**Bionic left hand with a bending wrist, medium adult size**

**Who it is for**
- Adults who have lost a hand below the elbow and have one sound hand. It reads two muscle signals from the forearm socket.
- Public rehabilitation services buy it by tender. They compare documented strength, spare parts and repair in their own clinics.

**What it must do**
- Power, three-digit and key grips, and pointing.
- Grip a handle with 120 N; close within 1 s.
- Carry a 15 kg bag on a straight wrist, and 5 kg at 100 mm from a bent one.
- Hold 200 N along the forearm with the power off.
- Bear a 500 N pull, and 900 N when the wearer leans on the knuckles.
- Wrist turns, and bends at least 25° each way; it stays where it is put.
- Survive knocks on the backs of open fingers.
- No movement at switch-on or after a break in supply.

**Limits**
- At most 240 mm from coupling end face to fingertip, 90 mm across the palm, 700 g.
- Daily use at home and outdoors: crumbs, drips, no immersion.
- ISO 22523 and IEC 60601-1 apply.

**What it fits**
- Existing quick-disconnect forearm socket for a 34 mm coupling. Its retaining groove takes 34.7 mm, 5.1 mm from the coupling's end face.
- Three key seats, 38 mm across, 10.6 to 12.6 mm from that face: 60°, 80° and 60° wide.
- Six-pole coaxial contact, 14 mm, 7.4 V, 5 A.

**Service**
- A clinic replaces a finger with hand tools, breaking no bonded joint.

**Business**
- 200 a year.
- Premium product; function and repair come before price, but tenders are still compared on price.
- The maker has machining, sheet work, plastics printing, composites and an electronics bench. Outside firms offer casting, moulding, gear cutting, heat treatment, grinding, springs and coatings.

The designer's answer:

**What the loads ask of a digit**

1. **Every digit is sized for 1.5 N m.** A 15 kg bag puts 37 N on each finger. With the handle 28 mm from the knuckle, that is 1.03 N m. Holding 200 N makes it 1.4 N m. A 120 N grip is 30 N a finger, which 1.5 N m gives out to 50 mm. The bent wrist sees 5 kg at 100 mm, or 5 N m.

**Five motors in one palm**

2. **One motor per digit, standing in the palm.** One shared motor would need 6 N m for the four fingers, and could not point. A motor inside each finger fails on length: gearmotor and encoder measure 42 mm, and the little finger has 34 mm between its joints. The knuckles lie 18.4 to 19.5 mm apart, which takes drive housings with 13.5 mm feet.

3. **A worm at each knuckle.** Ordinary gears of the same ratio would need about 0.2 A per motor for as long as the bag hangs (1.03 N m × 0.7 / (760 × 4.7 mN m/A)), and would drop it when the supply fails. The single-start worm has a lead angle of 5° and holds while friction in the mesh stays above about 0.08.
   - Torque: 4.7 mN m/A × 1.67 A × 38 × 0.75 × 20 × 0.35 = 1.57 N m.
   - Speed: 112°/s, so 90° takes 0.8 s.

4. **Hardened worm, bronze wheel.** At a 6 mm pitch radius, 1.5 N m is 250 N on the teeth. The 20-tooth wheel of module 0.6 is throated, so it bears along a line. Its flanks see an estimated 610 to 750 MPa in a full grip, so it is a wearing part. The wheel's hubs run in plain bearings: about 300 N over 2 × 7 × 2.5 mm is 9 N/mm², against 100 allowed.

**Fingers that give way**

5. **The drive pushes a finger only toward closing.** Steel discs on the knuckle shaft have dogs that press on steel liners in the printed fork. A knock on the back of the finger lets the fork run ahead by up to 90°, and nothing in the gear is loaded.

6. **A wire rope bends the tip.** A motor for each tip would add four drives. A rope from the housing to the tip pulls it in as the knuckle closes. A spring straightens it and, through the rope, draws the fork back onto the dogs as the drive opens. A 20 N fingertip load on 39.5 mm, against a rope lever of 6.3 mm, pulls about 125 N in the 1 mm rope.

**A thumb for three grips**

7. **Powered flexion, hand-set swing.** The same drive module sits in the thumb. A sixth motor for the swing would add 28 g before its worm and wheel, and the wearer has a sound hand. The carrier turns 58° between a key-grip seat and an opposed seat, held by a greased detent under about 75 N. In the opposed seat a grip presses it against its stop pin.

**A wrist that stays put**

8. **A slotted rotator and a sliding lock.** A friction joint clamped between the pivot's two lugs, on faces of about 3 mm mean radius, would need 5 N m / (2 × 0.15 × 0.003 m) = 5.6 kN, about 1,100 MPa in an M3 bolt. Three slots at −30°, 0 and +30° take the 1.5 mm nose of a hardened slider instead. The nose bears about 560 N on a lever of 8.9 mm. The slider is released by pressing its plate on the back of the wrist.

9. **Twenty balls and six claws in the coupling.** The 2 mm balls stand 34.7 mm across in the socket's groove. The hand hangs on a ledge of the ball cage by six uneven claws, which all meet their keyways only at the half turn. There the hand rises 1.5 mm and the balls sink. A ratchet clicks 28 to the turn, which gives 27 positions between stops at 168° each way. To pass a stop the wearer first pushes the hand in with up to about 60 N.

**Metal carries, plastic covers**

10. **A 7075 chassis takes the loads.** Beside its openings about 38 × 3 mm of web remains, so 900 N gives 8 MPa in compression. The palm's PA12 shells are covers. Of these, only the palm cover carries grip load: it is 2.6 mm thick there, and a rib of it rests on the chassis.

**Five amps for five motors**

11. **The digits squeeze in turn.** Five motors at 1.67 A would draw 8.4 A through a 5 A contact. Three driver chips each have one 1.67 A limit. All digits close together at low current, then one per chip squeezes, and the worms hold.

12. **Leads run through the wrist's middle.** Power and signal leads pass a grommet and a lined window beside the pivot bolt, with slack in the palm for bending. The motors have six-pole plugs. The panel lead uses another connector series, so it cannot be exchanged with the signal lead.

**Making 200 a year**

- Coupling rings, shafts, worms and guides: turned, then milled or ground where they key or run. This asks for round parts with features reached from outside or from one end.
- Chassis, housings, rotator, wrist base and cover ring: milled aluminium. The lock slider is milled from stainless steel. Each housing has its wheel pocket open to one side and its worm chamber open to the motor's end.
- Worm wheels: hobbed radially.
- Finger segments, thumb shell and covers: printed PA12. Moulds for three finger lengths would not pay, and printing allows the closed channels.
- Fork liners: laser-cut stainless sheet.
- Pads, facing, gaiter and buttons: moulded, because they need real rubber.
- Bought: gearmotors, bearings, ropes, balls, coaxial socket, wave spring, connectors, screws and dowel pins.

**Assembly**

1. Build the five drive modules, then the four fingers on theirs.
2. Stack cage, balls, race, washer, wave spring, ratchet ring, coaxial socket and cap on the coupling body. Screw on the wrist base.
3. Fit lock spring, slider and cover ring.
4. Screw rotator, base plate and chassis together. Bolt the rotator into the wrist.
5. Fit the thumb, the fingers, the back shell, then the main board and plugs.
6. Fit the palm cover with its bonded facing and gaiter, then the thumb shell, and bond the cuff.

To replace a finger, undo two thumb screws, four palm screws, three shell screws and the finger's two, and unplug the motor and panel leads. The cover, gaiter and thumb shell come away together.

**Check against the brief**

- Grips and pointing: met; each digit has its own drive, and the thumb has two seats.
- Grip 120 N: the torque is enough on a handle 28 mm from the knuckles, 30 N × 28 mm = 0.84 N m of 1.5; at 50 mm nothing is left over, on estimated efficiencies. The palm cover may sink up to 0.9 mm, which slackens the digits that squeezed first; to be tested, with a second round of squeezing if the grip falls short.
- Closing within 1 s: 0.8 s calculated; to be tested on a low battery. Full grip force comes later, because the digits squeeze in turn.
- 15 kg bag: the fingers' gears hold it, 1.03 N m each against teeth estimated to yield from 6 N m; creep of the printed forks under their liners has to be worked out. The handle hangs 28 mm in front of the wrist's pivot, so the lock sees 4.1 N m; to be tested.
- 200 N unpowered: to be tested. It puts 1.4 N m on a finger, against teeth estimated to yield from 6 N m, but also 200 N × 28 mm = 5.6 N m on the wrist lock, which is sized for 5. The feet of the slider's nose may then see 520 MPa × 5.6 / 5 = 580 MPa, which hardened 420 stainless steel bears, as it yields above 1,000 MPa. Self-locking under vibration is open too.
- 5 kg on the bent wrist: missed until a catch in the coupling cap holds the turn. With the forearm level and the wrist bent sideways, the load twists the coupling with 3.6 N m, and its detent slips at about 0.7 N m. The wrist lock is to be tested: the feet of the slider's nose may see 520 MPa.
- 500 N pull: to be tested. About 9 mm² of claw bears at the worst click, 56 MPa; the 25 N on each 2 mm ball is the harder contact.
- 900 N lean: missed until a catch keeps the hand from releasing. The load itself gives 8 MPa in the chassis web; to be tested at the housings' screws and dowels, through the coupling and at the wrist lock, which sees the 5 N m it is sized for when the push passes 5.6 mm beside the pivot (900 N × 5.6 mm). On a closed fist the fingers' backs stand highest 9 to 11 mm in front of the pivot, which would make 8.1 to 9.9 N m; unless the housings prove to take the push nearer the pivot, the lock's nose and slots must grow. Leaning also pushes the coupling in, so a hand turned on past its stop at that moment can release. A catch in the coupling cap, worked by the sound hand, must lock the cap to the ratchet ring, so that the hand cannot turn, pushed in or not, until the catch is pressed; its room in the cap and its strength against a twist during a 900 N lean have to be worked out. The model below still lacks this catch, and no hand may go to a wearer without it.
- Wrist: bending met, 30° each way. Turning has 27 positions, but only a detent holds them: a twist above about 0.7 N m slips it as far as a stop. With the forearm level and the wrist bent sideways, 5 kg at 100 mm, on a handle 28 mm in front of the pivot, twists it with 49 N × (100 mm × sin 30° + 28 mm × cos 30°) = 3.6 N m, so staying put is missed until the catch in the coupling cap holds the turn; to be tested.
- Knocks on the finger backs: to be tested; the fork folds and spares the gear. There is no slip clutch, so a push the other way loads the gear teeth.
- No movement at switch-on: the worms hold; the control software is to be tested.
- Length 213 mm of 240 and palm about 80 mm of 90: met.
- Forearm socket: drawn to its sizes, with balls 34.7 mm across at 5.1 mm, keys 38 mm across at 10.6 to 12.6 mm and 60°, 80° and 60° wide, and a 14 mm contact. The keys have no play in their seats yet; their tolerances have to be set.
- Supply of 5 A: missed, as 3 × 1.67 A + 0.15 A for the electronics = 5.16 A. The limit must come down to 1.6 A a chip, which makes 4.95 A and still gives 1.5 N m.
- Mass: 553 g budgeted. The finished parts may come nearer 600 g; both are under 700 g.
- Crumbs and drips: to be tested. There are overlapping lips and a roof under the knuckles, but no seals.
- Finger replacement: eleven screws and no bond broken. Whether the gaiter gives enough for the thumb shell to slide off its tube with the cover is to be tested.
- ISO 22523 and IEC 60601-1: to be tested.
- Price: not costed.

design.py (build123d, millimetres) builds the pieces and their assembly, and ends with product, the parts list, where each made piece names the folder of its shop programs. Its other words: bodies: what moves as one, the first standing still; joins: how the copies of a body hold; joints: a tree, each at 0 in the pose drawn; stops: copies that meet at the end of a range; loops: pins that close a linkage; couples: gears, screws, belts and cables; followers: pushed along until they touch; springs: their two ends; cables: drawn only; order: each copy with the way it comes from, and how far; show: about six seconds of the product at work; stands: false if it is held, hung or bolted down; mounted: what a wall, door or bench holds; slings: cloth or cord fast to two bodies; part_of: the larger machine; carries: the load of its use; yearly: how many are made in a year; spec: the ratings, loads, sizes and flows of such a product; drives: what moves each axis; tools: tool points with their payload; tolerances: datums, sizes and fits that matter, by piece. Part 1 of 4:

FILE: design.py
"""Myoelectric left hand, medium size, with flexion wrist and quick-disconnect coupling.
z runs from the coupling's end face to the fingertips, x toward the thumb, y toward the palm."""

import math
from bisect import bisect
from collections import namedtuple
from functools import cache
from itertools import accumulate, pairwise

from build123d import *


# ---------------------------------------------------------------- coupling (heights above its end face)
CAGE_D, CAGE_Z, CAGE_LEAD = 34, (0.6, 7), 0.3  # mates with the 34 mm quick-disconnect wrist socket
RACE_D, FLANGE_D, FLANGE_TOP, BODY_TOP = 30.7, 32.4, 1.8, 14.5
RUN = 0.1  # play of the rings on the coupling body, on the diameter
BODY_RECESS_D, BODY_RECESS, BODY_TAP = 24, 3.5, 7.2
CASTLES, CASTLE_GAP, CASTLE_DEPTH = 12, 4, 0.5
BALLS, BALL_D, BALL_Z, BALL_PHASE = 20, 2, 5.1, 0.15
BALL_R = (RACE_D + BALL_D) / 2
WASHER_D, WASHER_BORE, WASHER_T = 33.6, 31, 0.5
UPPER_RACE_D, UPPER_RACE_Z = 32.4, BALL_Z + BALL_D / 2 + 0.04
RING_D, RING_Z, RING_STEP = 35.6, (8.5, 13.4), 9.9  # 1 mm over the washer: the travel of a click and of the release's push
WAVE_D, WAVE_TOP = 32.4, 10.8  # the wave spring presses with 44 N
LUG_D, LUG_Z = 38, (10.6, 12.6)
LUGS = ((-30, 60), (90, 80), (210, 60))  # direction and span; the wide one lets the ring into the socket one way only
CLICKS, CLICK_DEPTH, CLICK_LIFT, CLICK_ANGLE = 28, 0.75, 0.34, 120
# Lock: the body holds the balls out in the socket's groove, and hangs on the cage's ledge by six uneven claws, of which 9 mm2 or more bear all round at every click.
# Its guard, one long castle, meets a tooth of the cage at each end of the turn. Release: the hand is pushed in with 60 N, so that the guard passes under the tooth, and turned on to the half turn.
# There all claws meet their keyways; the body rises, and the balls sink into a groove of the race. Five tangs of the ratchet ring keep the cage from turning with it
CLAWS, CLAW_END_D, CLAW_ROOT_D = ((9, 8), (52, 18), (87, 20), (157, 24), (210, 28), (305, 42)), 2, RACE_D - 0.4  # direction and span
TURN_STOP, RELEASE_TURN, RELEASE_LIFT, RELIEF_R, RELIEF_DEPTH = 168, 180, 1.5, 1.5, 0.4
GUARD_AT, GUARD_W, GUARD_D, GUARD_GATE = CLAWS[4][0], 2, CAGE_D - RUN, (2.5, CASTLE_DEPTH + RELEASE_LIFT + 0.1)
GATE_AT, TOOTH_REACH = GUARD_AT - RELEASE_TURN, RELEASE_TURN - TURN_STOP - math.degrees(math.asin(GUARD_W / (FLANGE_D + RUN)))
TANGS, TANG_W, TANG_BOTTOM, TANG_SLOT = [(k + BALL_PHASE + 0.5) * 360 / BALLS for k in (-1, 0, 5, 9, 10)], 1.4, 5, (1.5, 4)
CAP_D, CAP_SHOULDER, CAP_NECK_D, CAP_TOP = 36, 17.7, 28.6, 22.8
CAP_BOTTOM = RING_Z[1] - CLICK_LIFT
PILOT_D, PILOT_H, PILOT_SEAT = 20, 0.8, 1
LEAD_Y, LEAD_WAY_D, GROMMET_BORE, GROMMET_Z = -4.1, 7.5, 2.8, (17.6, 20.6, 23.6)  # the lead way passes the plugs, and keys the coaxial socket by its terminal block
COAX_D, COAX_FLANGE_D, COAX_FLANGE_T = 14, 16, 1.5  # six-pole coaxial socket of the quick-disconnect wrist
STACK_SCREWS = [(sx * 5, sy * 11) for sx in (-1, 1) for sy in (-1, 1)]
STACK_BORE = (4.8, 2.7)

# ---------------------------------------------------------------- flexion wrist
WRIST_Z, WRIST_SWING, WRIST_D = 35.5, 30, 35
WRIST_STOP, HEEL_R, HEEL_BLEND, HEEL_WINDOW = 31.5, 11.7, 1.5, (14.6, 14.8, 1.6)  # past the outer lock slots, the rotator's heel lies flat on an end of the base's window
BASE_TOP, BASE_PAD_D, CHANNEL_Z, SLIDER_T = 25.8, 31.8, 27.5, 1.5
PAD_TOP, COVER_TOP, COVER_EDGE = CHANNEL_Z + SLIDER_T + 0.06, 31, 2
EAR_X, EAR_HALF, EAR_RISE, EAR_GAP = (9, 12), 4.5, 5.5, 0.5
COVER_SCREWS = [(sx * 11.6, sy * 7.6) for sx in (-1, 1) for sy in (-1, 1)]
ROTATOR_R, ROTATOR_HALF, ROTATOR_RISE, ROTATOR_BOSS_R, ROTATOR_EDGE = 10.5, 6.3, 6.2, 4.4, 1
BAND_HALF, BAND_COVE_R, BAND_COVE_AT = 11, 1.5, 12
ROTATOR_SCREWS, ROTATOR_TAP = [(side * 3.8, y) for side in (-1, 1) for y in (-8.4, 4.8)], 6.2
ARCH_W, ARCH_TOP, ARCH_END = 4, -3.5, 1
LEAD_WINDOW = (7.6, 3.6, 1.5)  # through rotator and base plate, wide enough for a plug
LEAD_LINER_T = 0.3
BOLT_D, BOLT_HEAD_D, BOLT_HEAD_H, BOLT_L, BOLT_THREAD, BOLT_KEY, BOLT_KEY_DEPTH = 3, 4.4, 3.2, 28, 5, 2, 1.6
SLIDER_HALF, SLIDER_WINDOW, LOCK_TRAVEL = 8.9, (7, -12), 3.2
LOCK_EDGE, LOCK_SLOT_V, BLOCK_FRONT, NOSE_HALF = 7.5, -3.5, 9.8, ROTATOR_HALF  # the slider's raised nose meets the rotator nearly square to its rim
BLOCK_HALF, BLOCK_GAP = 7.8, 0.3  # the nose flares at 45 degrees to two cheeks, which stand on the slider's rails
PUSH_Y, PUSH_CROWN, PUSH_LAND, PUSH_BOTTOM, PUSH_HOLES, PUSH_HOLE_Z, PUSH_SINK_D = -WRIST_D / 2 - LOCK_TRAVEL, 3, 0.4, 19, 10, 23.6, 2.7
LOCK_SPRING = dict(wire=0.5, outer=3.2, active_coils=11, free_length=13.3, fitted_length=11.3)  # 5 N on the push plate
LOCK_SPRING_Z, LOCK_BORE_D, LOCK_SEAT_Y = 25.4, LOCK_SPRING["outer"] + 0.1, PUSH_Y - 1
LOCK_BORE_END = LOCK_SEAT_Y + LOCK_SPRING["fitted_length"]
NOSE_LEAD = 0.35  # the nose's bevels find a slot from two degrees off
LOCK_SLOT_W, LOCK_SLOT_ROOT = SLIDER_T + 0.04, LOCK_EDGE + NOSE_LEAD + 0.1
NOSE_Z = [WRIST_Z + LOCK_SLOT_V + side * SLIDER_T / 2 for side in (-1, 1)]

# ---------------------------------------------------------------- palm (heights above the palm base)
PALM = Pos(0, 0, 43)
PLATE_RIM, PLATE_TOP, PLATE_BOSS_D = 2, 4, 33
PLATE_BOSS = PALM.position.Z - WRIST_Z - ROTATOR_RISE
WALL, FACING_T, COVER_WALL = 1.4, 0.8, 2  # the back shell; the palm's rubber facing, and the same with the cover under it
COVER_THICK, COVER_THICK_Y, SILL_RIB = 3.4, 8.6, (56, 58.5)  # where a grip presses, the cover is 2.6 thick, and a rib of it lies on the chassis's sill
BULKHEAD, SHELL_GAP, SEAM_LIP = (18.2, 15.8), 0.2, (1.2, 1.5)  # a roof so far under the knuckles, and a lip behind each seam, keep crumbs and drips from the boards
PLATE_EDGE = 1
# height, little-finger side, thumb side, back, palm, fullness of back and palm, widest line, depth of the valleys between the motors
PALM_ROWS = [(PLATE_RIM, -28.4, 28.8, -19.5, 19.8, 2.4, 2.4, 0, 0), (15, -30.6, 31, -19.5, 19.5, 3.1, 2.5, -1, 0), (27, -32.3, 32.9, -19.6, 18.1, 3.8, 2.7, -2, 0),
             (42, -34, 35.3, -19.6, 15.6, 3.9, 3.1, -1.5, 0.5), (57, -35.8, 37.6, -19.4, 13.8, 3.9, 3.7, 0, 1.2), (70, -37.4, 40.1, -18.7, 13.2, 3.6, 4.2, 1, 1.5), (79, -38.5, 41.8, -18, 13, 3.3, 4.4, 1, 1.5)]
VALLEYS, VALLEY_HALF = (-19, 0.6, 20.5), 9
SEAM = ((-45, 2.3), (45, 0.2))  # plan of the seam between back shell and palm cover
RIM_DROP, COVER_DROP, RIM_HALF, RIM_FALL, SCALLOP_W, SCALLOP_DROP = 11.4, 11.5, 7, 4, 7, 17
PANEL_H, PANEL_L, PANEL_W, BUTTON_PITCH, BUTTON_D, LIGHT_D = 16, 34, 10.4, 24.4, 8, 2.6
PANEL_SEAT, PANEL_BOARD_Y, PANEL_FLANGE, SWITCH_H, BUTTON_GAP = -16.4, -14, 1.3, 1.6, 0.3
PANEL_SCREWS = [(-8, 7.3), (8, 7.3)]
PALM_SCREWS = [(-24, 55), (5, 55), (29, 54), (-18, 9)]
SHELL_POST, SHELL_LUGS, SHELL_BOSS_D, INSERT_D, INSERT_HOLE = (-0.2, 57), [(side * 20.3, -11.9) for side in (-1, 1)], 5.4, 3, 5

# chassis
WEB, FOOT_HALF, FOOT_BACK, FOOT_TOP, LEAD_GATE = 3, 24, -9, 12, (6.5, 13)
FOOT_SCREWS = [(x, -3) for x in (-20.3, -12.4, 12.4, 20.3)]
SILL, SILL_X, SILL_Y, BAR_T, PALM_BOSS_D = (55.5, 60), (-31, 32), 7.5, 4, 6
PALM_SCREW_SEAT, PALM_WELL_D = SILL_Y + 1.5, 4.2
RIB_X, RIB_W, RIB_Y = (-16.2, 16.6), 2.4, -5
WINDOWS = [(24, 38, 7, 22), (-7.5, 31, 9, 20)]
BOARD_BOX, BOARD_Y, BOARD_T, BOARD_R, BOARD_HOLE_D = (-27.3, 3.8, 14, 51.5), 5, 1, 1.5, 2.2
BOARD_SCREWS = [(-16.4, 17), (0.6, 17), (1.6, 38.2)]
# sockets on the main board: place, and the turn of their leads from straight down
SOCKETS = {"little": (-22.05, 24.5, 0), "signals": (-11.75, 31.5, 0), "index": (-1.45, 24.5, 0), "ring": (-21.7, 31.5, 0), "panel": (-11.75, 24.5, 0), "middle": (-1.8, 31.5, 0), "thumb": (0.2, 46, 90)}
# Pitch, width beyond the outer pins, and mated height: Molex Pico-EZmate, and JST AUH for the panel lead, so that it and the signal lead cannot be swapped
EZMATE, AUH = (1.2, 1.5, 1.65), (1.5, 1.75, 1.85)
POWER_SOCKET, PANEL_SOCKET = (-7.9, 17.5, 0), (3, 18.5, 0)
VOLTS, MOTOR_AMPS = 7.4, 1.67  # the supply, and the limit of each driver

# ---------------------------------------------------------------- drive module (origin on the knuckle axis x)
MODULE, TEETH, SHIFT, FLANK, WORM_PITCH_D, BACKLASH, TOPPING = 0.6, 20, 0.5, 25, 6.8, 0.02, 0.2  # profile shift and flanks of 25 degrees thicken the bronze teeth
WORM_Y = -(MODULE * TEETH + WORM_PITCH_D) / 2
WORM_MEAN_D, WHEEL_D = WORM_PITCH_D - 2 * SHIFT * MODULE, MODULE * (TEETH + 2 + 2 * SHIFT) - TOPPING
WORM_LEAD, WORM_D, WORM_ROOT_D = math.pi * MODULE, WORM_MEAN_D + 2 * MODULE, WORM_MEAN_D - 2.5 * MODULE
WORM_NECK_D, HOB_D = WORM_ROOT_D - 0.15, WORM_D + 0.5 * MODULE  # the wheel's hob is the worm, with tips that cut the root clearance
HELIX = math.degrees(math.atan(MODULE / WORM_PITCH_D))
WORM_HALF, WORM_TOP, WORM_COLLAR, WORM_END, WORM_TOP_D, WORM_JOURNAL_D = 3.5, 6.3, (-7, -6), -12.3, 3, 4.5
WORM_SHOULDER_D, WORM_SHOULDER_H = 4.2, 0.7  # the worm's shoulder bears on the upper guide, and keeps the thread's end off the chamber's roof
CHAMBER_D, UPPER_GUIDE_D, GUIDE_TOP, GUIDE_SEAT, NOSE_TOP, END_PLAY = 7.6, 4.5, 6.6, -11, -12.8, 0.06
HOUSING_HALF, DRUM_R, RIDGE_ROUND = 5.1, 8, 5
RIDGE_R = RIDGE_ROUND - WORM_Y
FOOT_X, FOOT_Y, FOOT_Z, FOOT_BLEND = 6.75, 0.6, (-18.3, -9.5), 1.5
MOUNT_X, MOUNT_Z, MOUNT_PIN_Z, MOUNT_DEPTHS = 3.6, -12.3, -16.3, (5.4, 4.1)  # two screws and a dowel
WHEEL_W, HUB_D, HUB_HALF, SHAFT_D, SHAFT_FLATS = 5, 7, 5.15, 5, 4  # the wheel's hubs are the knuckle's journals, and shut the case
SHAFT_GROUND = SHAFT_FLATS - 0.02  # across the shaft's ground flats: it slips into the wheel and between the dogs with 0.04 of play
BEARING_D, BEARING_W, BEARING_FLANGE_D, BEARING_FLANGE_T = 8, 2.5, 9, 0.5  # flanged plain bearing 7 x 8
POCKET_D, POCKET_HALF, LID_D, LID_GRIP = 13.9, WHEEL_W / 2 + 0.05 + BEARING_FLANGE_T, 14.4, 0.045
LID_T = HOUSING_HALF - POCKET_HALF
HOME_R, HOME_W, HOME_PLAY = 5.6, 2, 0.1  # a lug in the pocket stops the wheel at both ends of its stroke, and the encoder counts from the open one
MOTOR_D, MOTOR_L, ENCODER_D, ENCODER_L, NOSE_D, NOSE_PITCH = 12, 38, 10, 4, 8.5, 0.5
MOTOR_SHAFT_D, MOTOR_FLAT, MOTOR_SHAFT_L = 3, 1, 4
WORM_PILOT_D, WORM_PILOT_X, WORM_PILOT_L = MOTOR_SHAFT_D / 2 + MOTOR_FLAT, (MOTOR_FLAT - MOTOR_SHAFT_D / 2) / 2, MOTOR_SHAFT_L + 0.6  # the hole that the broach follows
MOTOR_FACE = FOOT_Z[0] - 0.2  # it stands clear of the housing, so that the nose clamps the lower guide
MOTOR_END, NOSE_CORE_D = MOTOR_FACE - MOTOR_L - ENCODER_L, NOSE_D - NOSE_PITCH
DISC_D, DISC_T, DISC_HOLES, DISC_HOLE_D, DISC_HOLE_R = 11.5, 1.3, 8, 1.1, 4.3
DOG_W, DOG_R, DOG_H = 3.2, 5.3, 1.85
LINER_X, LINER_T, LINER_R, LINER_TAIL = 5.4, 1.2, 6.7, (6, 12)  # a steel plate in each cheek of a fork takes the dogs
FORK_HALF, FORK_GAP = 8.4, 0.3
FORK_ARCH, FORK_ARCH_TILT, FORK_BEVEL = (-9.9, 2.3), 24, 0.6  # the centre of the fork's arch on the finger's back, and its bevelled edge
SHAFT_HALF = FORK_HALF - DISC_T
ANCHOR, ANCHOR_R, ROPE_SLOT, ROPE_SAW_D, ROPE_FLOOR, ROPE_ARC = (-2.4, 10.3), 2.3, 2, 16, 7.45, (78, 68, 58)

# ---------------------------------------------------------------- fingers
Finger = namedtuple("Finger", "knuckle splay arch proximal distal")
FINGERS = {"index": Finger((30.1, 0.5, 84.3), 7, -7, 38, 39.5), "middle": Finger((10.6, -2.1, 85.5), 2.3, 0, 42, 43.5),
           "ring": Finger((-8.7, -1.6, 84), 0, 5, 38, 39.5), "little": Finger((-27.1, 2.4, 80), -4.7, 12, 34, 37)}
STROKE, REST = 90, 15  # the knuckle's range; the bend of the open middle joint
HINGE_R, HINGE_HALF, TONGUE_R, TONGUE_HALF = 5.5, 7.05, 5.2, 3.9
ROOT_LINE, ROOT_R = ((-8, 3), (12, 12.3)), 1.8  # the distal segment's root slants, so that it clears the fork of the closed finger
# The tongue is a metal core with a pinned cover. Its tang (back, palm side, end) is bonded into the distal segment
CORE_SEAM, CORE_PIN, CORE_TANG, CORE_STEP, CORE_BLEND, CORE_GAP = -1, (2.2, 5.8), (-3.3, 1.1, 22.3), 9, 1, 0.1
PIN_D, PIN_PLAY, PIN_END, PIN_HEAD_D, PIN_HEAD_T, PIN_KEY, PIN_KEY_DEPTH, PIN_TAP = 4, 0.04, 5.7, 5, 0.8, 2, 1.5, 6
HORN, HORN_R = (6.7, 7), 2.5  # the tendon's pin on the distal segment
# The spring gives 16 to 26 N mm, at 770 to 1280 MPa, which it bears for millions of strokes; through the tendon, 12 N mm or more hold the open knuckle against 7 of the finger's weight.
COIL_R, COIL_WIRE, COIL_PITCH, COIL_TURNS, COIL_LEGS, COIL_PRELOAD = 3.95, 0.6, 0.64, 8, (9, 3.6), 145
COIL_ROOM, COIL_POCKET_R, COIL_MOUTH, COIL_GROOVE = 6.1, 4.5, ((-8, -2.6), (12, 1.6)), 1.5
ROPE_D, EYE_D, EYE_T, EYE_BORE, EYE_NOTCH_R, DOWEL_D = 1, 3.8, 1.6, 2.1, 3.2, 2
DRIVEN_D = DOWEL_D + 0.02  # solid pins that are driven into reamed metal; the tendon's eyes turn on them
# from the tip: half width, back, palm, fullness of back and palm, widest line
TIP_ROWS = [(-42, 6.7, -5.4, 8.7, 4, 3.2, 0.5), (-30, 6.7, -5.3, 8.5, 4, 3.2, 0.5), (-22, 6.65, -5.1, 7.8, 3.8, 3, 0.5), (-14, 6.4, -4.7, 6.8, 3.6, 2.8, 0.3), (-8, 6, -4.3, 5.4, 3.3, 2.6, 0),
            (-4.5, 5.6, -3.8, 3.9, 3, 2.5, -0.4), (-2.3, 4.7, -3.2, 2.5, 2.6, 2.4, -0.6), (-0.8, 3, -2.4, 1.1, 2.3, 2.2, -0.7), (0, 0.8, -1.2, -0.3, 2, 2, -0.75)]
PAD_SEAT = ((4.2, -26), (0.2, 1))  # the pad's seat, from its root to past the tip
PAD_SCREW, PAD_SCREW_D, PAD_SCREW_Y, PAD_KEY = -23, 1.6, 6.3, (-10, 7, 3, 1)
PAD_ROOT, PAD_CORNER, PAD_TAB_R = -24.1, 2.5, 2.5  # the pad's edge, from which a tab runs on round the screw
NAIL_W, NAIL_ROOT, NAIL_RISE = 8.6, -12, 0.5
RIB_DEPTH, RIB_GROOVE = 0.35, 0.5

# ---------------------------------------------------------------- thumb
# Opposed, the thumb lies between index and middle finger, and a grip presses it against its stop.
SWING_AT, SWING_REST, SWING, THUMB_OFFSET, THUMB_LEAN, THUMB_RANGE = (12, 10.7, 26), 22, 58, 14, 33, (-360 / TEETH, 43)
SPINE_R, SPACER_D, BUSH_D, BUSH_L, CARRIER_THROAT, THRUST_D, THRUST_T = 7, 6, 5.5, 5, 4.2, 8, 0.5
POST_D, POST_L, POST_FLOORS = 4, 40, (0.6, 41.7)  # captive between two blind holes
STOP_R, STOP_AT, STOP_DEPTH, STOP_SLOT_DEPTH = 5.1, 225, 4.2, 1.6
CARRIER_Z = (SWING_AT[2] - DRUM_R, SWING_AT[2] + DRUM_R)
BRACKET_Z, BRACKET_R, BRACKET_HALF, BRACKET_TAP, BRACKET_SCREWS, BRACKET_GROOVE = (CARRIER_Z[1] + THRUST_T, 44.4), 3.6, 6, 4.3, [(12, 37.9), (12, 42.2)], 1.5
# the detent's ridge: direction, reach, height, width of its crest, and slope of its flanks
DETENT_AT, DETENT_R, DETENT_H, DETENT_CREST, DETENT_FLANK = 140, 6, 0.8, 0.4, 30
DETENT_RUN = 1 / math.tan(math.radians(DETENT_FLANK))
DETENT_T, DETENT_HUB_R, DETENT_SLEEVE, DETENT_ARM_W, DETENT_SLOT_Z, DETENT_GAP = 2.5, 4.5, (7.3, 4), 4, (12.4, 24.6), 0.1
DETENT_Z, DETENT_LIFT, SEAT_DEPTH = CARRIER_Z[0] - DETENT_GAP, DETENT_H - DETENT_GAP, DETENT_H + DETENT_CREST / 2 / DETENT_RUN - DETENT_GAP
DETENT_SPRING = dict(wire=1.4, outer=10.4, active_coils=4, free_length=17, fitted_length=round(DETENT_Z - DETENT_T - PLATE_TOP, 2))  # 75 N, which sets the greased thumb with 0.5 N m
MAGNET_AT, MAGNET_D, MAGNET_H = (-1, 3.5, -2.4), 4, 3  # the board's Hall switch sees it when the thumb is opposed
TUBE_D, TUBE_Z, TONGUE_T = 16, (18.7, 21.7, 52.5), 2.5
THUMB_LEAD_R, THUMB_LEAD_TURN, THUMB_LEAD_RAMP, THUMB_GROOVE_W = TUBE_D / 2 + 0.9, 232, (34, 44), 1.5  # the motor's lead lies beside the tube, and half sunk in it under the pad
THUMB_SCREW, THUMB_SCREW_X, THUMB_SCREW_Z, THUMB_SCREW_SEAT, THUMB_RECESS_D, THUMB_PAD_T = 1.6, 1.2, 50, 9.15, 4.4, 1.2
# along the thumb: inner side, outer side, half thickness, fullness
THUMB_ROWS = [(22, -1.3, 19.3, 9.7, 2.6), (39, -1.7, 19.3, 9.7, 2.6), (48, -2.7, 20.4, 9.8, 2.6), (54, -3.7, 20.9, 9.8, 2.5), (59, -4, 19, 9.6, 2.5), (65, -3.8, 16.7, 9, 2.5),
              (71, -2.5, 14.6, 7.7, 2.4), (76, 0.1, 12.8, 5.6, 2.3), (78.8, 2.7, 10.9, 3.3, 2.1), (80, 5.9, 8.1, 0.9, 2)]
THUMB_PAD_EDGE = [(-6.1, 43), (0.9, 48.5), (5.9, 53.5), (8.9, 60), (9.1, 68), (6.9, 76), (3.9, 82)]
CUFF_Z, GAITER_T, GLUE = 39, 1, 0.04
GAITER_FLANGE = [(10, 23.7, 19.5), (40, 4.2, 0), (40, 50.6, 0), (7.5, 33.6, 17)]  # its corners and their radii, seen from the palm

CAP_HEADS = {1.6: (3, 1.6, 1.5), 2: (3.8, 2, 1.5), 2.5: (4.5, 2.5, 2)}  # ISO 4762: head across, high, key
SUNK_HEADS = {1.6: (3, 0.9), 2: (4.48, 1.3), 2.5: (5.6, 1.5), 3: (6.72, 2)}  # ISO 10642, and ISO 14581 for M1.6: head across, key
CLEAR = {1.6: 1.8, 2: 2.2, 2.5: 2.7, 3: 3.2}


# ================================================================ places
def knuckle(name):
    f = FINGERS[name]
    return Pos(*f.knuckle) * Rot(0, 0, -f.arch) * Rot(0, f.splay, 0)


def middle_joint(name):
    return knuckle(name) * Pos(0, 0, FINGERS[name].proximal) * Rot(-REST, 0, 0)


CARRIER = Pos(*SWING_AT) * Rot(0, 0, SWING_REST)
THUMB = CARRIER * Pos(THUMB_OFFSET, 0, 0) * Rot(0, THUMB_LEAN, 0)
THUMB_MODULE = THUMB * Plane((0, 0, 0), (0, -1, 0), (0, 0, -1)).location
MODULES = {**{name: knuckle(name) for name in FINGERS}, "thumb": THUMB_MODULE}


def at(place, *point):
    return tuple((place * Pos(*point)).position)


def way(place, *vector):
    return tuple((place * Pos(*vector)).position - place.position)


def facing(origin, normal, x_dir=None):
    """The place whose z points along normal."""
    return (Plane(origin, x_dir, normal) if x_dir else Plane(origin, z_dir=normal)).location


def polar(r, angle, centre=(0, 0)):
    return centre[0] + r * math.cos(math.radians(angle)), centre[1] + r * math.sin(math.radians(angle))


def horn(length):
    """The tendon's distal pin in the knuckle's frame."""
    return at(Pos(0, 0, length) * Rot(-REST, 0, 0), 0, *HORN)[1:]


def tendon_length(length):
    return math.dist(ANCHOR, horn(length))


def tendon_place(name):
    y, z = horn(FINGERS[name].proximal)
    return knuckle(name) * Pos(0, *ANCHOR) * Rot(-math.degrees(math.atan2(y - ANCHOR[0], z - ANCHOR[1])), 0, 0)


# ================================================================ sketches and lofts
def wrap(*circles):
    """The face inside a band laid round circles (u, v, r), given anticlockwise; r = 0 is a corner."""
    spans = []
    for (u0, v0, r0), (u1, v1, r1) in zip(circles, circles[1:] + circles[:1]):
        out = math.degrees(math.atan2(v1 - v0, u1 - u0) - math.acos((r0 - r1) / math.hypot(u1 - u0, v1 - v0)))
        spans.append((out, polar(r0, out, (u0, v0)), polar(r1, out, (u1, v1))))
    edges = []
    for (u, v, r), (came, _, start), (goes, end, onward) in zip(circles, spans[-1:] + spans, spans):
        if r:
            edges.append(Edge.make_three_point_arc(start, polar(r, came + (goes - came) % 360 / 2, (u, v)), end))
        edges.append(Edge.make_line(end, onward))
    return Face(Wire(edges))


def outline(*points):
    return Face(Wire.make_polygon(points))


def oval(z, x0, x1, y0, y1, n_back, n_palm, mid, valley=0, spans=14):
    """A section at height z, widest at y = mid. n: 2 is an ellipse, 6 nearly square."""
    x, half, edges = (x0 + x1) / 2, (x1 - x0) / 2, []
    for deep, n in ((y1 - mid, n_palm), (y0 - mid, n_back)):
        fine = []
        for k in range(601):
            c, s = math.cos(k * math.pi / 600), math.sin(k * math.pi / 600) * (0 < k < 600)
            r = (abs(c) ** n + s ** n) ** (-1 / n)
            u = x + half * r * c
            dip = sum(math.cos(math.pi / 2 * (u - v) / VALLEY_HALF) ** 2 for v in VALLEYS if abs(u - v) < VALLEY_HALF) * valley * (deep < 0)
            fine.append(Vector(u, mid + deep * r * s + dip, z))
        run = [0, *accumulate((b - a).length for a, b in zip(fine, fine[1:]))]
        spots = [(bisect(run, s := run[-1] * k / spans) - 1, s) for k in range(1, spans)]
        points = [fine[0], *(fine[i] + (fine[i + 1] - fine[i]) * ((s - run[i]) / (run[i + 1] - run[i])) for i, s in spots), fine[-1]]
        ways = [Vector(0, math.copysign(run[-1] / spans, deep) * sign, 0) for sign in (1, -1)]
        edges.append(Edge.make_spline(points, ways, parameters=list(range(spans + 1)), scale=False))
    return Wire(edges)


def even(rows, count):
    """Rows at even steps, on curves that pass through the given ones and never overshoot them."""
    steps = [math.hypot(b[0] - a[0], max(abs(v - u) for u, v in zip(a[1:5], b[1:5]))) for a, b in zip(rows, rows[1:])]
    rates = [[(v - u) / h for u, v in zip(a, b)] for a, b, h in zip(rows, rows[1:], steps)]
    slopes = [rates[0], *([2 * p * q / (p + q) if p * q > 0 else 0 for p, q in zip(a, b)] for a, b in zip(rates, rates[1:])), rates[-1]]
    out = []
    for i in range(count):
        s, k = i * sum(steps) / (count - 1), 0
        while k < len(steps) - 1 and s > steps[k]:
            s, k = s - steps[k], k + 1
        t, h = s / steps[k], steps[k]
        out.append([(1 + 2 * t) * (1 - t) ** 2 * a + t * (1 - t) ** 2 * h * p + t * t * (3 - 2 * t) * b + t * t * (t - 1) * h * q for a, b, p, q in zip(rows[k], rows[k + 1], slopes[k], slopes[k + 1])])
    return out


def body(rows, count, spans=14):
    return Solid.make_loft([oval(*row, spans=spans) for row in even(rows, count)])


def barrel(z, r, half, n, sign):
    """Rows that close a link round an x axis at height z."""
    return [(z + sign * r * math.sqrt(1 - f * f), -half + edge, half - edge, -r * f, r * f, n, n, 0) for f, edge in ((0.14, 1.7), (0.35, 1.1), (0.55, 0.45), (0.75, 0.1), (0.92, 0))][::-sign]


def prism(face, plane, start, end):
    """A face in a plane's coordinates, drawn out along its normal."""
    return Solid.extrude(plane.offset(start) * face, plane.z_dir * (end - start))


def rod(d, start, end):
    along = Vector(end) - Vector(start)
    return Solid.make_cylinder(d / 2, along.length, Plane(start, z_dir=along))


def block(x, y, z):
    return Solid.make_box(x[1] - x[0], y[1] - y[0], z[1] - z[0], Plane((x[0], y[0], z[0])))


def turned(*profile):
    """A solid of revolution about z through points (diameter, z)."""
    return Solid.revolve(outline(*[(d / 2, 0, z) for d, z in profile]), 360, Axis.Z)


def countersink(size, origin, normal, depth):
    """Clearance hole and seat of a countersunk screw whose head lies flush at origin."""
    head = SUNK_HEADS[size][0] + 0.04
    return facing(origin, normal) * turned((0, 2), (head, 2), (head, 0), (CLEAR[size], (CLEAR[size] - head) / 2), (CLEAR[size], -depth), (0, -depth))


def sleeve(outer, inner, z0, z1, lead=0.0):
    """The profile of a tube, with a lead-in at both ends."""
    rim = [(outer - 2 * lead, z0), (outer, z0 + lead), (outer, z1 - lead), (outer - 2 * lead, z1)] if lead else [(outer, z0), (outer, z1)]
    return [(inner, z0), *rim, (inner, z1)]


def tube(*sizes):
    return turned(*sleeve(*sizes))


def trough(d, length, high):
    """A round-bottomed slot, open upward; the centre of its floor runs from the origin toward -x."""
    with BuildPart() as part:
        with BuildSketch(Plane.XY.offset(-d / 2)):
            with Locations((-length / 2, 0)):
                SlotCenterToCenter(length, d)
        extrude(amount=d / 2 + high)
        fillet(part.edges().group_by(Axis.Z)[0], d / 2 - 0.001)
    return part.part


def arc_slot(r, start, end, width):
    """A slot with round ends along an arc about the origin."""
    return SlotArc(Edge.make_three_point_arc(*[polar(r, a) for a in (start, (start + end) / 2, end)]), width, mode=Mode.PRIVATE).face()


def sector(r, start, end):
    """A slice of a disc about the origin."""
    rim = Edge.make_three_point_arc(*[polar(r, a) for a in (start, (start + end) / 2, end)])
    return Face(Wire([Edge.make_line((0, 0), rim @ 0), rim, Edge.make_line(rim @ 1, (0, 0))]))


def flatted(d, flats):
    """A round with two flats, which face y."""
    return (Face(Wire.make_circle(d / 2)) & Face.make_rect(d + 1, flats)).face()


# ================================================================ coupling
def clicks(z, sign, phase):
    """The radial vee notches of the ratchet, cut from the face at z."""
    half = (CLICK_DEPTH + 0.2) * math.tan(math.radians(CLICK_ANGLE / 2))
    notch = prism(outline((0, z + sign * CLICK_DEPTH), (half, z - sign * 0.2), (-half, z - sign * 0.2)), Plane.YZ, RACE_D / 2 - 0.5, LUG_D / 2 + 0.5)
    return [Rot(0, 0, (k + phase) * 360 / CLICKS) * notch for k in range(CLICKS)]


def coupling_body_profile():
    return [(BODY_RECESS_D, 0), (FLANGE_D, 0), (FLANGE_D, FLANGE_TOP), (RACE_D, FLANGE_TOP), (RACE_D, BODY_TOP - 0.4), (RACE_D - 0.8, BODY_TOP), (COAX_D + 0.7, BODY_TOP),
            (COAX_D + 0.1, BODY_TOP - 0.3), (COAX_D + 0.1, BODY_RECESS), (BODY_RECESS_D - 1.2, BODY_RECESS), (BODY_RECESS_D, BODY_RECESS - 0.6)]


def between(spans):
    """The arcs that are left between spans, each given by its direction and its width."""
    return [(a + v / 2, a + (b - a) % 360 - w / 2) for (a, v), (b, w) in zip(spans, (*spans[1:], spans[0]))]


def claw_gaps():
    end = math.degrees(math.asin(CLAW_END_D / (CLAW_ROOT_D + CLAW_END_D)))
    return [(a + end, b - end) for a, b in between(CLAWS)]


def keyways():
    return [(RELEASE_TURN + a - span / 2 - 0.5, RELEASE_TURN + a + span / 2 + 0.5) for a, span in CLAWS]


def make_coupling_body():
    with BuildPart() as part:
        add(turned(*coupling_body_profile()))
        with Locations((0, 0, BALL_Z - RELEASE_LIFT)):
            Torus(RACE_D / 2 - RELIEF_DEPTH + RELIEF_R, RELIEF_R, mode=Mode.SUBTRACT)
        with BuildSketch():
            add([arc_slot((CLAW_ROOT_D + CLAW_END_D) / 2, *gap, CLAW_END_D) for gap in claw_gaps()])
        extrude(amount=FLANGE_TOP, mode=Mode.SUBTRACT)
        with BuildSketch():
            with PolarLocations((BODY_RECESS_D + FLANGE_D) / 4, CASTLES, 180 / CASTLES):
                Rectangle(6, CASTLE_GAP)
            Rectangle(GUARD_D, 2 * CASTLE_GAP, rotation=GUARD_AT, align=(Align.MIN, Align.CENTER))
        extrude(amount=CASTLE_DEPTH, mode=Mode.SUBTRACT)
        with BuildSketch():
            Rectangle(GUARD_D, GUARD_W, rotation=GUARD_AT, align=(Align.MIN, Align.CENTER))
            Circle(GUARD_D / 2, mode=Mode.INTERSECT)
            Circle(BODY_RECESS_D / 2, mode=Mode.SUBTRACT)
        extrude(amount=CASTLE_DEPTH)
        with Locations([(x, y, BODY_TOP) for x, y in STACK_SCREWS]):
            Hole(2.5 / 2, BODY_TAP)
    return part.part


def ball_places():
    return [(*polar(BALL_R, (k + BALL_PHASE) * 360 / BALLS), BALL_Z) for k in range(BALLS)]


def cage_profile():
    return [(FLANGE_D + RUN, 0), (CAGE_D, 0), (CAGE_D, CAGE_Z[1]), (UPPER_RACE_D + RUN, CAGE_Z[1]), (UPPER_RACE_D + RUN, UPPER_RACE_Z), (RACE_D + RUN, UPPER_RACE_Z),
            (RACE_D + RUN, FLANGE_TOP), (FLANGE_D + RUN, FLANGE_TOP)]


def cage_lead_arc():
    """The lead-in of the cage's edge ends short of the teeth."""
    return GATE_AT + TOOTH_REACH + 4, GATE_AT + 360 - TOOTH_REACH - 4


def make_ball_cage():
    with BuildPart() as part:
        add(turned(*cage_profile()))
        # two teeth stand under the skirt, with the guard's gate between them
        with BuildSketch():
            add(sector(CAGE_D, GATE_AT + TOOTH_REACH, GATE_AT + 360 - TOOTH_REACH))
        extrude(amount=CAGE_Z[0], mode=Mode.SUBTRACT)
        with BuildSketch():
            Rectangle(CAGE_D, GUARD_GATE[0], rotation=GATE_AT, align=(Align.MIN, Align.CENTER))
        extrude(amount=GUARD_GATE[1], mode=Mode.SUBTRACT)
        start, end = cage_lead_arc()
        with BuildSketch(Plane.XZ.rotated((0, 0, start))):
            with Locations((CAGE_D / 2, CAGE_Z[0])):
                RegularPolygon(CAGE_LEAD, 4)
        revolve(axis=Axis.Z, revolution_arc=end - start, mode=Mode.SUBTRACT)
        with PolarLocations(BALL_R, BALLS, BALL_PHASE * 360 / BALLS):
            add(Pos(0, 0, BALL_Z) * trough(BALL_D + 0.08, RELIEF_DEPTH, 3), mode=Mode.SUBTRACT)
        with BuildSketch(Plane.XY.offset(FLANGE_TOP)):
            add([arc_slot((FLANGE_D + RUN - CLAW_END_D) / 2, *way, CLAW_END_D) for way in keyways()])
        extrude(amount=RELEASE_LIFT, mode=Mode.SUBTRACT)
        with BuildSketch(Plane.XY.offset(TANG_SLOT[1])):
            for turn in TANGS:
                Rectangle(CAGE_D, TANG_SLOT[0], rotation=turn, align=(Align.MIN, Align.CENTER))
        extrude(amount=CAGE_Z[1], mode=Mode.SUBTRACT)
    return part.part


def make_upper_race():
    with BuildPart() as part:
        add(tube(UPPER_RACE_D, RACE_D + RUN, UPPER_RACE_Z, CAGE_Z[1]))
    return part.part


def make_cage_washer():
    with BuildPart() as part:
        with BuildSketch():
            Circle(WASHER_D / 2)
            Circle(WASHER_BORE / 2, mode=Mode.SUBTRACT)
            with Locations([Rot(0, 0, turn) * Pos(WAVE_D / 2 - 0.1, 0) for turn in TANGS]):
                Rectangle(2, TANG_W + 0.5, align=(Align.MIN, Align.CENTER), mode=Mode.SUBTRACT)
        extrude(amount=WASHER_T)
    return part.part


def ratchet_ring_profile():
    return [(WAVE_D + 0.2, TANG_BOTTOM), (CAGE_D, TANG_BOTTOM), (CAGE_D, RING_STEP), (RING_D, RING_STEP), (RING_D, LUG_Z[0]), (LUG_D, LUG_Z[0]), (LUG_D, LUG_Z[1]), (RING_D, LUG_Z[1]),
            (RING_D, RING_Z[1]), (RACE_D + RUN, RING_Z[1]), (RACE_D + RUN, WAVE_TOP), (WAVE_D + 0.2, WAVE_TOP)]


def make_ratchet_ring():
    """Its three lugs key into the forearm's socket."""
    with BuildPart() as part:
        add(turned(*ratchet_ring_profile()))
        with BuildSketch(Plane.XY.offset(LUG_Z[0])):
            add([sector(LUG_D, *gap) for gap in between(LUGS)])
            Circle(RING_D / 2, mode=Mode.SUBTRACT)
        extrude(amount=LUG_Z[1] - LUG_Z[0], mode=Mode.SUBTRACT)
        add(clicks(RING_Z[1], -1, 0), mode=Mode.SUBTRACT)
        with BuildSketch(Plane.XY.offset(TANG_BOTTOM)):
            Circle(LUG_D / 2)
            for turn in TANGS:
                Rectangle(LUG_D, TANG_W, rotation=turn, align=(Align.MIN, Align.CENTER), mode=Mode.SUBTRACT)
        extrude(amount=RING_Z[0] - TANG_BOTTOM, mode=Mode.SUBTRACT)
    return part.part


def coupling_cap_profile():
    return [(RACE_D + 0.65, CAP_BOTTOM), (CAP_D, CAP_BOTTOM), (CAP_D, CAP_SHOULDER - 1.2), (CAP_D - 1, CAP_SHOULDER), (CAP_D - 2.4, CAP_SHOULDER), (CAP_D - 3.4, CAP_SHOULDER + 1.7), (CAP_NECK_D, CAP_TOP - 0.8),
            (CAP_NECK_D, CAP_TOP), (PILOT_D - 0.04, CAP_TOP), (PILOT_D - 0.04, CAP_TOP + PILOT_H), (0, CAP_TOP + PILOT_H), (0, BODY_TOP + COAX_FLANGE_T),
            (COAX_FLANGE_D + 0.2, BODY_TOP + COAX_FLANGE_T), (COAX_FLANGE_D + 0.2, BODY_TOP), (RACE_D + 0.05, BODY_TOP), (RACE_D + 0.05, CAP_BOTTOM + 0.3)]


def make_coupling_cap():
    with BuildPart() as part:
        add(turned(*coupling_cap_profile()))
        add(clicks(CAP_BOTTOM, 1, 0.5), mode=Mode.SUBTRACT)
        with Locations([(x, y, CAP_TOP) for x, y in STACK_SCREWS]):
            Hole(CLEAR[2.5] / 2)
        with Locations((0, LEAD_Y, CAP_TOP + PILOT_H)):
            Hole(LEAD_WAY_D / 2)
    return part.part


def make_coaxial_socket():
    top = BODY_TOP + COAX_FLANGE_T
    with BuildPart() as part:
        add(turned((7, 1.5), (COAX_D, 1.5), (COAX_D, BODY_TOP), (COAX_FLANGE_D, BODY_TOP), (COAX_FLANGE_D, top), (0, top), (0, BODY_TOP), (5, BODY_TOP), (5, 8), (6, 8), (6, 2)))
        add(rod(LEAD_WAY_D - 0.1, (0, LEAD_Y, top), (0, LEAD_Y, top + 1.5)))
    return part.part


def make_grommet():
    """It grips the leads, and its flared mouth lets them bend."""
    bottom, grip, top = GROMMET_Z
    return turned(*sleeve(LEAD_WAY_D + 0.5, GROMMET_BORE, bottom, top, 0.4)[:-1], (LEAD_WAY_D - 1.5, top), (GROMMET_BORE, grip))


# ================================================================ flexion wrist
def ear_shoulder():
    """Height over the pivot at which an ear's facet ends: the base plate passes over that facet with a gap."""
    a = math.radians(WRIST_SWING)
    return (ROTATOR_RISE - EAR_GAP - EAR_HALF * math.sin(a)) / math.cos(a)


def ear_flat():
    return EAR_HALF - (EAR_RISE - ear_shoulder()) / math.tan(math.radians(WRIST_SWING))


def slider_reach(travel, play):
    """The slider's far end is an arc, which stays inside the cover ring when it is pushed in."""
    return Pos(0, travel - LOCK_TRAVEL) * Face(Wire.make_circle(BASE_PAD_D / 2 - play))


def lead_window(top, bottom, inset=0.0):
    long, wide, r = LEAD_WINDOW
    with BuildPart() as part:
        with BuildSketch(Plane.XY.offset(bottom)):
            with Locations((0, LEAD_Y)):
                RectangleRounded(long - 2 * inset, wide - 2 * inset, r - inset)
        extrude(amount=top - bottom)
    return part.part


def make_lead_liner():
    """A slit sleeve: it goes round the leads once their plugs are through, and takes the window's shape."""
    ends = PALM.position.Z + PLATE_TOP, WRIST_Z + ARCH_TOP - 0.5
    return lead_window(*ends, GLUE) - lead_window(*ends, GLUE + LEAD_LINER_T)


def make_wrist_base():
    with BuildPart() as part:
        add(turned((PILOT_D, CAP_TOP), (WRIST_D, CAP_TOP), (WRIST_D, BASE_TOP), (BASE_PAD_D, BASE_TOP), (BASE_PAD_D, PAD_TOP), (0, PAD_TOP), (0, CAP_TOP + PILOT_SEAT), (PILOT_D, CAP_TOP + PILOT_SEAT)))
        with BuildSketch(Plane.XY.offset(PAD_TOP)) as ears:
            with GridLocations(sum(EAR_X), 1, 2, 1):
                Rectangle(EAR_X[1] - EAR_X[0], 2 * EAR_HALF)
            fillet([v for v in ears.vertices() if abs(v.X) > EAR_X[0] + 1], 1.5)
        extrude(amount=WRIST_Z + EAR_RISE - PAD_TOP)
        for side in (-1, 1):
            facet = outline((side * ear_flat(), EAR_RISE), (side * EAR_HALF, ear_shoulder()), (side * (EAR_HALF + 1), ear_shoulder()), (side * (EAR_HALF + 1), EAR_RISE + 1), (side * ear_flat(), EAR_RISE + 1))
            add(Pos(0, 0, WRIST_Z) * prism(facet, Plane.YZ, -WRIST_D, WRIST_D), mode=Mode.SUBTRACT)
        add(block((-EAR_X[0], EAR_X[0]), (-WRIST_D, WRIST_D), (CHANNEL_Z, PAD_TOP)), mode=Mode.SUBTRACT)
        with BuildSketch(Plane.XY.offset(CAP_TOP)):
            RectangleRounded(*HEEL_WINDOW)
        extrude(amount=CHANNEL_Z - CAP_TOP, mode=Mode.SUBTRACT)
        add(rod(LOCK_BORE_D, (0, -WRIST_D, LOCK_SPRING_Z), (0, LOCK_BORE_END, LOCK_SPRING_Z)), mode=Mode.SUBTRACT)
        with Locations([(x, y, CHANNEL_Z) for x, y in STACK_SCREWS]):
            CounterBoreHole(CLEAR[2.5] / 2, STACK_BORE[0] / 2, STACK_BORE[1])
        with Locations([(x, y, PAD_TOP) for x, y in COVER_SCREWS]):
            Hole(2 / 2)
        add(rod(BOLT_D, (-WRIST_D, 0, WRIST_Z), (WRIST_D, 0, WRIST_Z)), mode=Mode.SUBTRACT)
    return part.part

def make_cover_ring():
    with BuildPart() as part:
        add(turned((BASE_PAD_D + 0.1, BASE_TOP + 0.1), (WRIST_D, BASE_TOP + 0.1), (WRIST_D, COVER_TOP), (0, COVER_TOP), (0, PAD_TOP), (BASE_PAD_D + 0.1, PAD_TOP)))
        fillet(part.edges().filter_by(GeomType.CIRCLE).sort_by(Axis.Z)[-1], COVER_EDGE)
        with BuildSketch(Plane.XY.offset(PAD_TOP)) as window:
            Rectangle(2 * (BLOCK_HALF + BLOCK_GAP), WRIST_D, align=(Align.CENTER, Align.MIN))
            Rectangle(2 * SLIDER_WINDOW[0], ROTATOR_R + 0.2, align=(Align.CENTER, Align.MAX))
            add(slider_reach(LOCK_TRAVEL, 0), mode=Mode.INTERSECT)
            fillet([v for v in window.vertices() if abs(v.Y) > EAR_HALF], 1.6)
            RectangleRounded(2 * EAR_X[1] + 0.4, 2 * EAR_HALF + 1, 1.6)
        extrude(amount=COVER_TOP - PAD_TOP, mode=Mode.SUBTRACT)
        add(block((-EAR_X[0] - 0.1, EAR_X[0] + 0.1), (-WRIST_D, 0), (BASE_TOP, PAD_TOP)), mode=Mode.SUBTRACT)
        add([countersink(2, (x, y, COVER_TOP), (0, 0, 1), 3) for x, y in COVER_SCREWS], mode=Mode.SUBTRACT)
    return part.part


def push_face():
    """Centre and radius of the push plate's crown."""
    r = (SLIDER_HALF ** 2 + (PUSH_CROWN - 1.4) ** 2) / (2 * (PUSH_CROWN - 1.4))
    return PUSH_Y - PUSH_CROWN + r, r


def push_holes():
    """Where each of the two holes leaves the crown."""
    y, r = push_face()
    return [(x, round(y - math.sqrt(r * r - x * x), 2), PUSH_HOLE_Z) for x in (-PUSH_HOLES / 2, PUSH_HOLES / 2)]


def make_lock_slider():
    top, (half, back) = CHANNEL_Z + SLIDER_T, SLIDER_WINDOW
    with BuildPart() as part:
        with BuildSketch(Plane.XY.offset(PUSH_BOTTOM)):
            with Locations((0, push_face()[0])):
                Circle(push_face()[1])
            Rectangle(WRIST_D, WRIST_D * 2, align=(Align.CENTER, Align.MAX), mode=Mode.INTERSECT)
            add(slider_reach(0, 0.1))
            Rectangle(2 * SLIDER_HALF, WRIST_D * 2, mode=Mode.INTERSECT)
        extrude(amount=top - PUSH_BOTTOM)
        add(block((-WRIST_D, WRIST_D), (PUSH_Y, WRIST_D), (PUSH_BOTTOM, CHANNEL_Z)), mode=Mode.SUBTRACT)
        with BuildSketch(Plane.XY.offset(top)) as nose:
            with Locations((0, LOCK_EDGE)):
                Rectangle(2 * BLOCK_HALF, WRIST_D, align=(Align.CENTER, Align.MIN))
            chamfer(nose.vertices().group_by(Axis.Y)[0], BLOCK_HALF - NOSE_HALF)
            add(slider_reach(0, 0.1), mode=Mode.INTERSECT)
            fillet(nose.vertices().group_by(Axis.Y)[-1], 1.5)
        extrude(amount=NOSE_Z[1] - top)
        with BuildSketch(Plane.XY.offset(CHANNEL_Z)):
            with Locations((0, back)):
                RectangleRounded(2 * half, BLOCK_FRONT - back, 1, align=(Align.CENTER, Align.MIN))
        extrude(amount=NOSE_Z[0] - CHANNEL_Z, mode=Mode.SUBTRACT)
        chamfer([e for e in part.edges().filter_by(Axis.X) if abs(e.center().Y - LOCK_EDGE) < 0.01], NOSE_LEAD)
        add(prism(outline((PUSH_Y - PUSH_LAND, top), (PUSH_Y - PUSH_LAND - 4, top), (PUSH_Y - PUSH_LAND - 4, top - 4)), Plane.YZ, -WRIST_D, WRIST_D), mode=Mode.SUBTRACT)
        add([facing(hole, (0, -1, 0)) * turned((0, 0.5), (PUSH_SINK_D + 1, 0.5), (2, 1 - PUSH_SINK_D / 2), (2, -PUSH_CROWN), (0, -PUSH_CROWN)) for hole in push_holes()], mode=Mode.SUBTRACT)
        add(rod(LOCK_BORE_D, (0, LOCK_SEAT_Y, LOCK_SPRING_Z), (0, PUSH_Y, LOCK_SPRING_Z)), mode=Mode.SUBTRACT)
    return part.part


def rotator_side():
    """A disc under a band, with a cove between them, and a heel whose flanks stand upright at the stops."""
    foot = polar(ROTATOR_R, BAND_COVE_AT)[1]
    with BuildSketch() as sketch:
        Circle(HEEL_R)
        for side in (-1, 1):
            Rectangle(HEEL_WINDOW[1], 2 * HEEL_R, rotation=side * WRIST_STOP, align=(Align.CENTER, Align.MAX), mode=Mode.INTERSECT)
        Circle(ROTATOR_R)
        fillet([v for v in sketch.vertices() if v.Y < -ROTATOR_R / 2 and math.hypot(v.X, v.Y) < ROTATOR_R + 0.01], HEEL_BLEND)
        split(bisect_by=Plane.XZ.offset(-foot))
        add(outline((-BAND_HALF, foot), (BAND_HALF, foot), (BAND_HALF, ROTATOR_RISE), (-BAND_HALF, ROTATOR_RISE)))
        with Locations([polar(ROTATOR_R + BAND_COVE_R, a) for a in (BAND_COVE_AT, 180 - BAND_COVE_AT)]):
            Circle(BAND_COVE_R, mode=Mode.SUBTRACT)
    return sketch.sketch.face()


def make_rotator():
    """Origin on the wrist's pivot."""
    with BuildPart() as part:
        extrude(Plane.YZ * rotator_side(), ROTATOR_HALF, both=True)
        fillet([e for f in part.faces().filter_by(Axis.X) for e in f.edges() if e.center().Z < ROTATOR_RISE - 0.1], ROTATOR_EDGE)
        with BuildSketch(Plane.YZ):
            with PolarLocations(0, 3, -WRIST_SWING, 3 * WRIST_SWING):
                with Locations((LOCK_SLOT_ROOT + 4, LOCK_SLOT_V)):
                    SlotCenterToCenter(8, LOCK_SLOT_W)
        extrude(amount=ROTATOR_HALF, both=True, mode=Mode.SUBTRACT)
        add(rod(2 * ROTATOR_BOSS_R, (0.05 - EAR_X[0], 0, 0), (EAR_X[0] - 0.05, 0, 0)))
        add(rod(BOLT_D + 0.02, (-WRIST_D, 0, 0), (WRIST_D, 0, 0)), mode=Mode.SUBTRACT)
        with Locations([(x, y, ROTATOR_RISE) for x, y in ROTATOR_SCREWS]):
            Hole(2.5 / 2, ROTATOR_TAP)
        # the leads rise through a window, and an arch in the underside clears them over the whole swing
        add(lead_window(ROTATOR_RISE, -HEEL_R), mode=Mode.SUBTRACT)
        add(Pos(0, ARCH_END, ARCH_TOP - ARCH_W / 2) * Rot(180, 0, -90) * trough(ARCH_W, 2 * ROTATOR_R, ROTATOR_R), mode=Mode.SUBTRACT)
    return part.part


def wrist_bolt_profile():
    end = -BOLT_L
    return [(0, BOLT_HEAD_H), (BOLT_HEAD_D - 0.4, BOLT_HEAD_H), (BOLT_HEAD_D, BOLT_HEAD_H - 0.2), (BOLT_HEAD_D, 0), (BOLT_D - 0.02, 0), (BOLT_D - 0.02, end + BOLT_THREAD),
            (BOLT_D, end + BOLT_THREAD), (BOLT_D, end + 0.35), (BOLT_D - 0.7, end), (0, end)]


def make_wrist_bolt():
    with BuildPart() as part:
        add(turned(*wrist_bolt_profile()))
        with BuildSketch(Plane.XY.offset(BOLT_HEAD_H)):
            RegularPolygon(BOLT_KEY / 2, 6, major_radius=False)
        extrude(amount=-BOLT_KEY_DEPTH, mode=Mode.SUBTRACT)
        add(Pos(0, 0, BOLT_HEAD_H - BOLT_KEY_DEPTH) * turned((0, 0), (BOLT_KEY, 0), (0, -0.18 * BOLT_KEY)), mode=Mode.SUBTRACT)
    return part.part


# ================================================================ palm
def palm_section(back, palm):
    """The palm's base, drawn in by so much at the back, and at the sides and the palm."""
    z, x0, x1, y0, y1, *rest = PALM_ROWS[0]
    return Face(oval(0, x0 + palm, x1 - palm, y0 + back, y1 - palm, *rest, spans=28))


@cache
def palm_body(wall=0.0):
    """The palm's skin, or the room that lies a wall inside it."""
    rows = [(z, x0 + wall, x1 - wall, y0 + wall, y1 - wall, *rest) for z, x0, x1, y0, y1, *rest in PALM_ROWS]
    if wall:
        rows[0], rows[-1] = (rows[0][0] - wall / 4, *rows[0][1:]), (rows[-1][0] + wall / 4, *rows[-1][1:])
    return body(rows, 12, 28)


def make_base_plate():
    with BuildPart() as part:
        extrude(palm_section(0, 0), PLATE_RIM, dir=(0, 0, 1))
        fillet(part.edges().group_by(Axis.Z)[0], PLATE_EDGE)
        extrude(palm_section(WALL + 0.25, COVER_WALL + 0.25), PLATE_TOP, dir=(0, 0, 1))
        add(rod(PLATE_BOSS_D, (0, 0, -PLATE_BOSS), (0, 0, 0)))
        # the back shell's lugs slide into two notches
        with BuildSketch(Plane.XY.offset(PLATE_RIM)):
            with Locations([(x, y - 5) for x, y in SHELL_LUGS]):
                SlotCenterToCenter(10, SHELL_BOSS_D + 0.6, rotation=90)
        extrude(amount=PLATE_TOP, mode=Mode.SUBTRACT)
        add([countersink(2, (x, y, 0), (0, 0, -1), PLATE_RIM) for x, y in SHELL_LUGS], mode=Mode.SUBTRACT)
        add([countersink(2.5, (x, y, PLATE_TOP), (0, 0, 1), 8) for x, y in ROTATOR_SCREWS], mode=Mode.SUBTRACT)
        add([countersink(3, (x, y, -PLATE_BOSS * (abs(x) < PLATE_BOSS_D / 2)), (0, 0, -1), 8) for x, y in FOOT_SCREWS], mode=Mode.SUBTRACT)
        add(lead_window(PLATE_TOP, -PLATE_BOSS), mode=Mode.SUBTRACT)
        with Locations((*SWING_AT[:2], PLATE_TOP)):
            Hole(POST_D / 2 + 0.01, PLATE_TOP - POST_FLOORS[0])
    return part.part


def bar_face(y, beyond=0.0):
    """A face of the knuckle bar from above: a flat seat for each finger, square to its arch."""
    row = []
    for name in reversed(FINGERS):
        reach = {"little": (-5.9 - beyond, 8), "index": (-8, 6.5 + beyond)}.get(name, (-8, 8))
        row += [at(knuckle(name), x, y, MOUNT_Z - 1.5)[:2] for x in reach]
    return row


def bar_plan():
    return outline(*bar_face(FOOT_Y), *bar_face(FOOT_Y + BAR_T)[::-1])


def beyond_bar(y, far):
    """What lies between a face of the knuckle bar and one far off."""
    first, *_, last = bar_face(far, SHELL_GAP)
    return prism(outline(*bar_face(y, SHELL_GAP), last, first), Plane.XY, 0, 100)


def stepped_rim(drop, offset=0, fall=0):
    """The line along the knuckles, a drop under each axis, from the little finger's side; it falls away at both ends."""
    points = []
    for name in reversed(FINGERS):
        x, _, z = at(knuckle(name), 0, offset, -drop)
        points += [(x - RIM_HALF, z), (x + RIM_HALF, z)]
    return [(-50, points[0][1] - fall), *points, (50, points[-1][1] - fall)]


def above(line):
    return prism(outline(*line, (50, 100), (-50, 100)), Plane.XZ, -40, 40)


def bulkhead():
    low, high = (stepped_rim(drop) for drop in BULKHEAD)
    return prism(outline(*low, *high[::-1]), Plane.XZ, -40, 40)


def foot_room(name):
    """A housing's foot, and the way that it takes as the back shell is pushed on."""
    half, back, lean = FOOT_X + SHELL_GAP, WORM_Y, way(knuckle(name).inverse(), 0, 30, 0)[0]
    return knuckle(name) * prism(outline((-half, back), (half, back), (half + max(lean, 0), back + 30), (min(lean, 0) - half, back + 30)), Plane.XY, -25, 0)
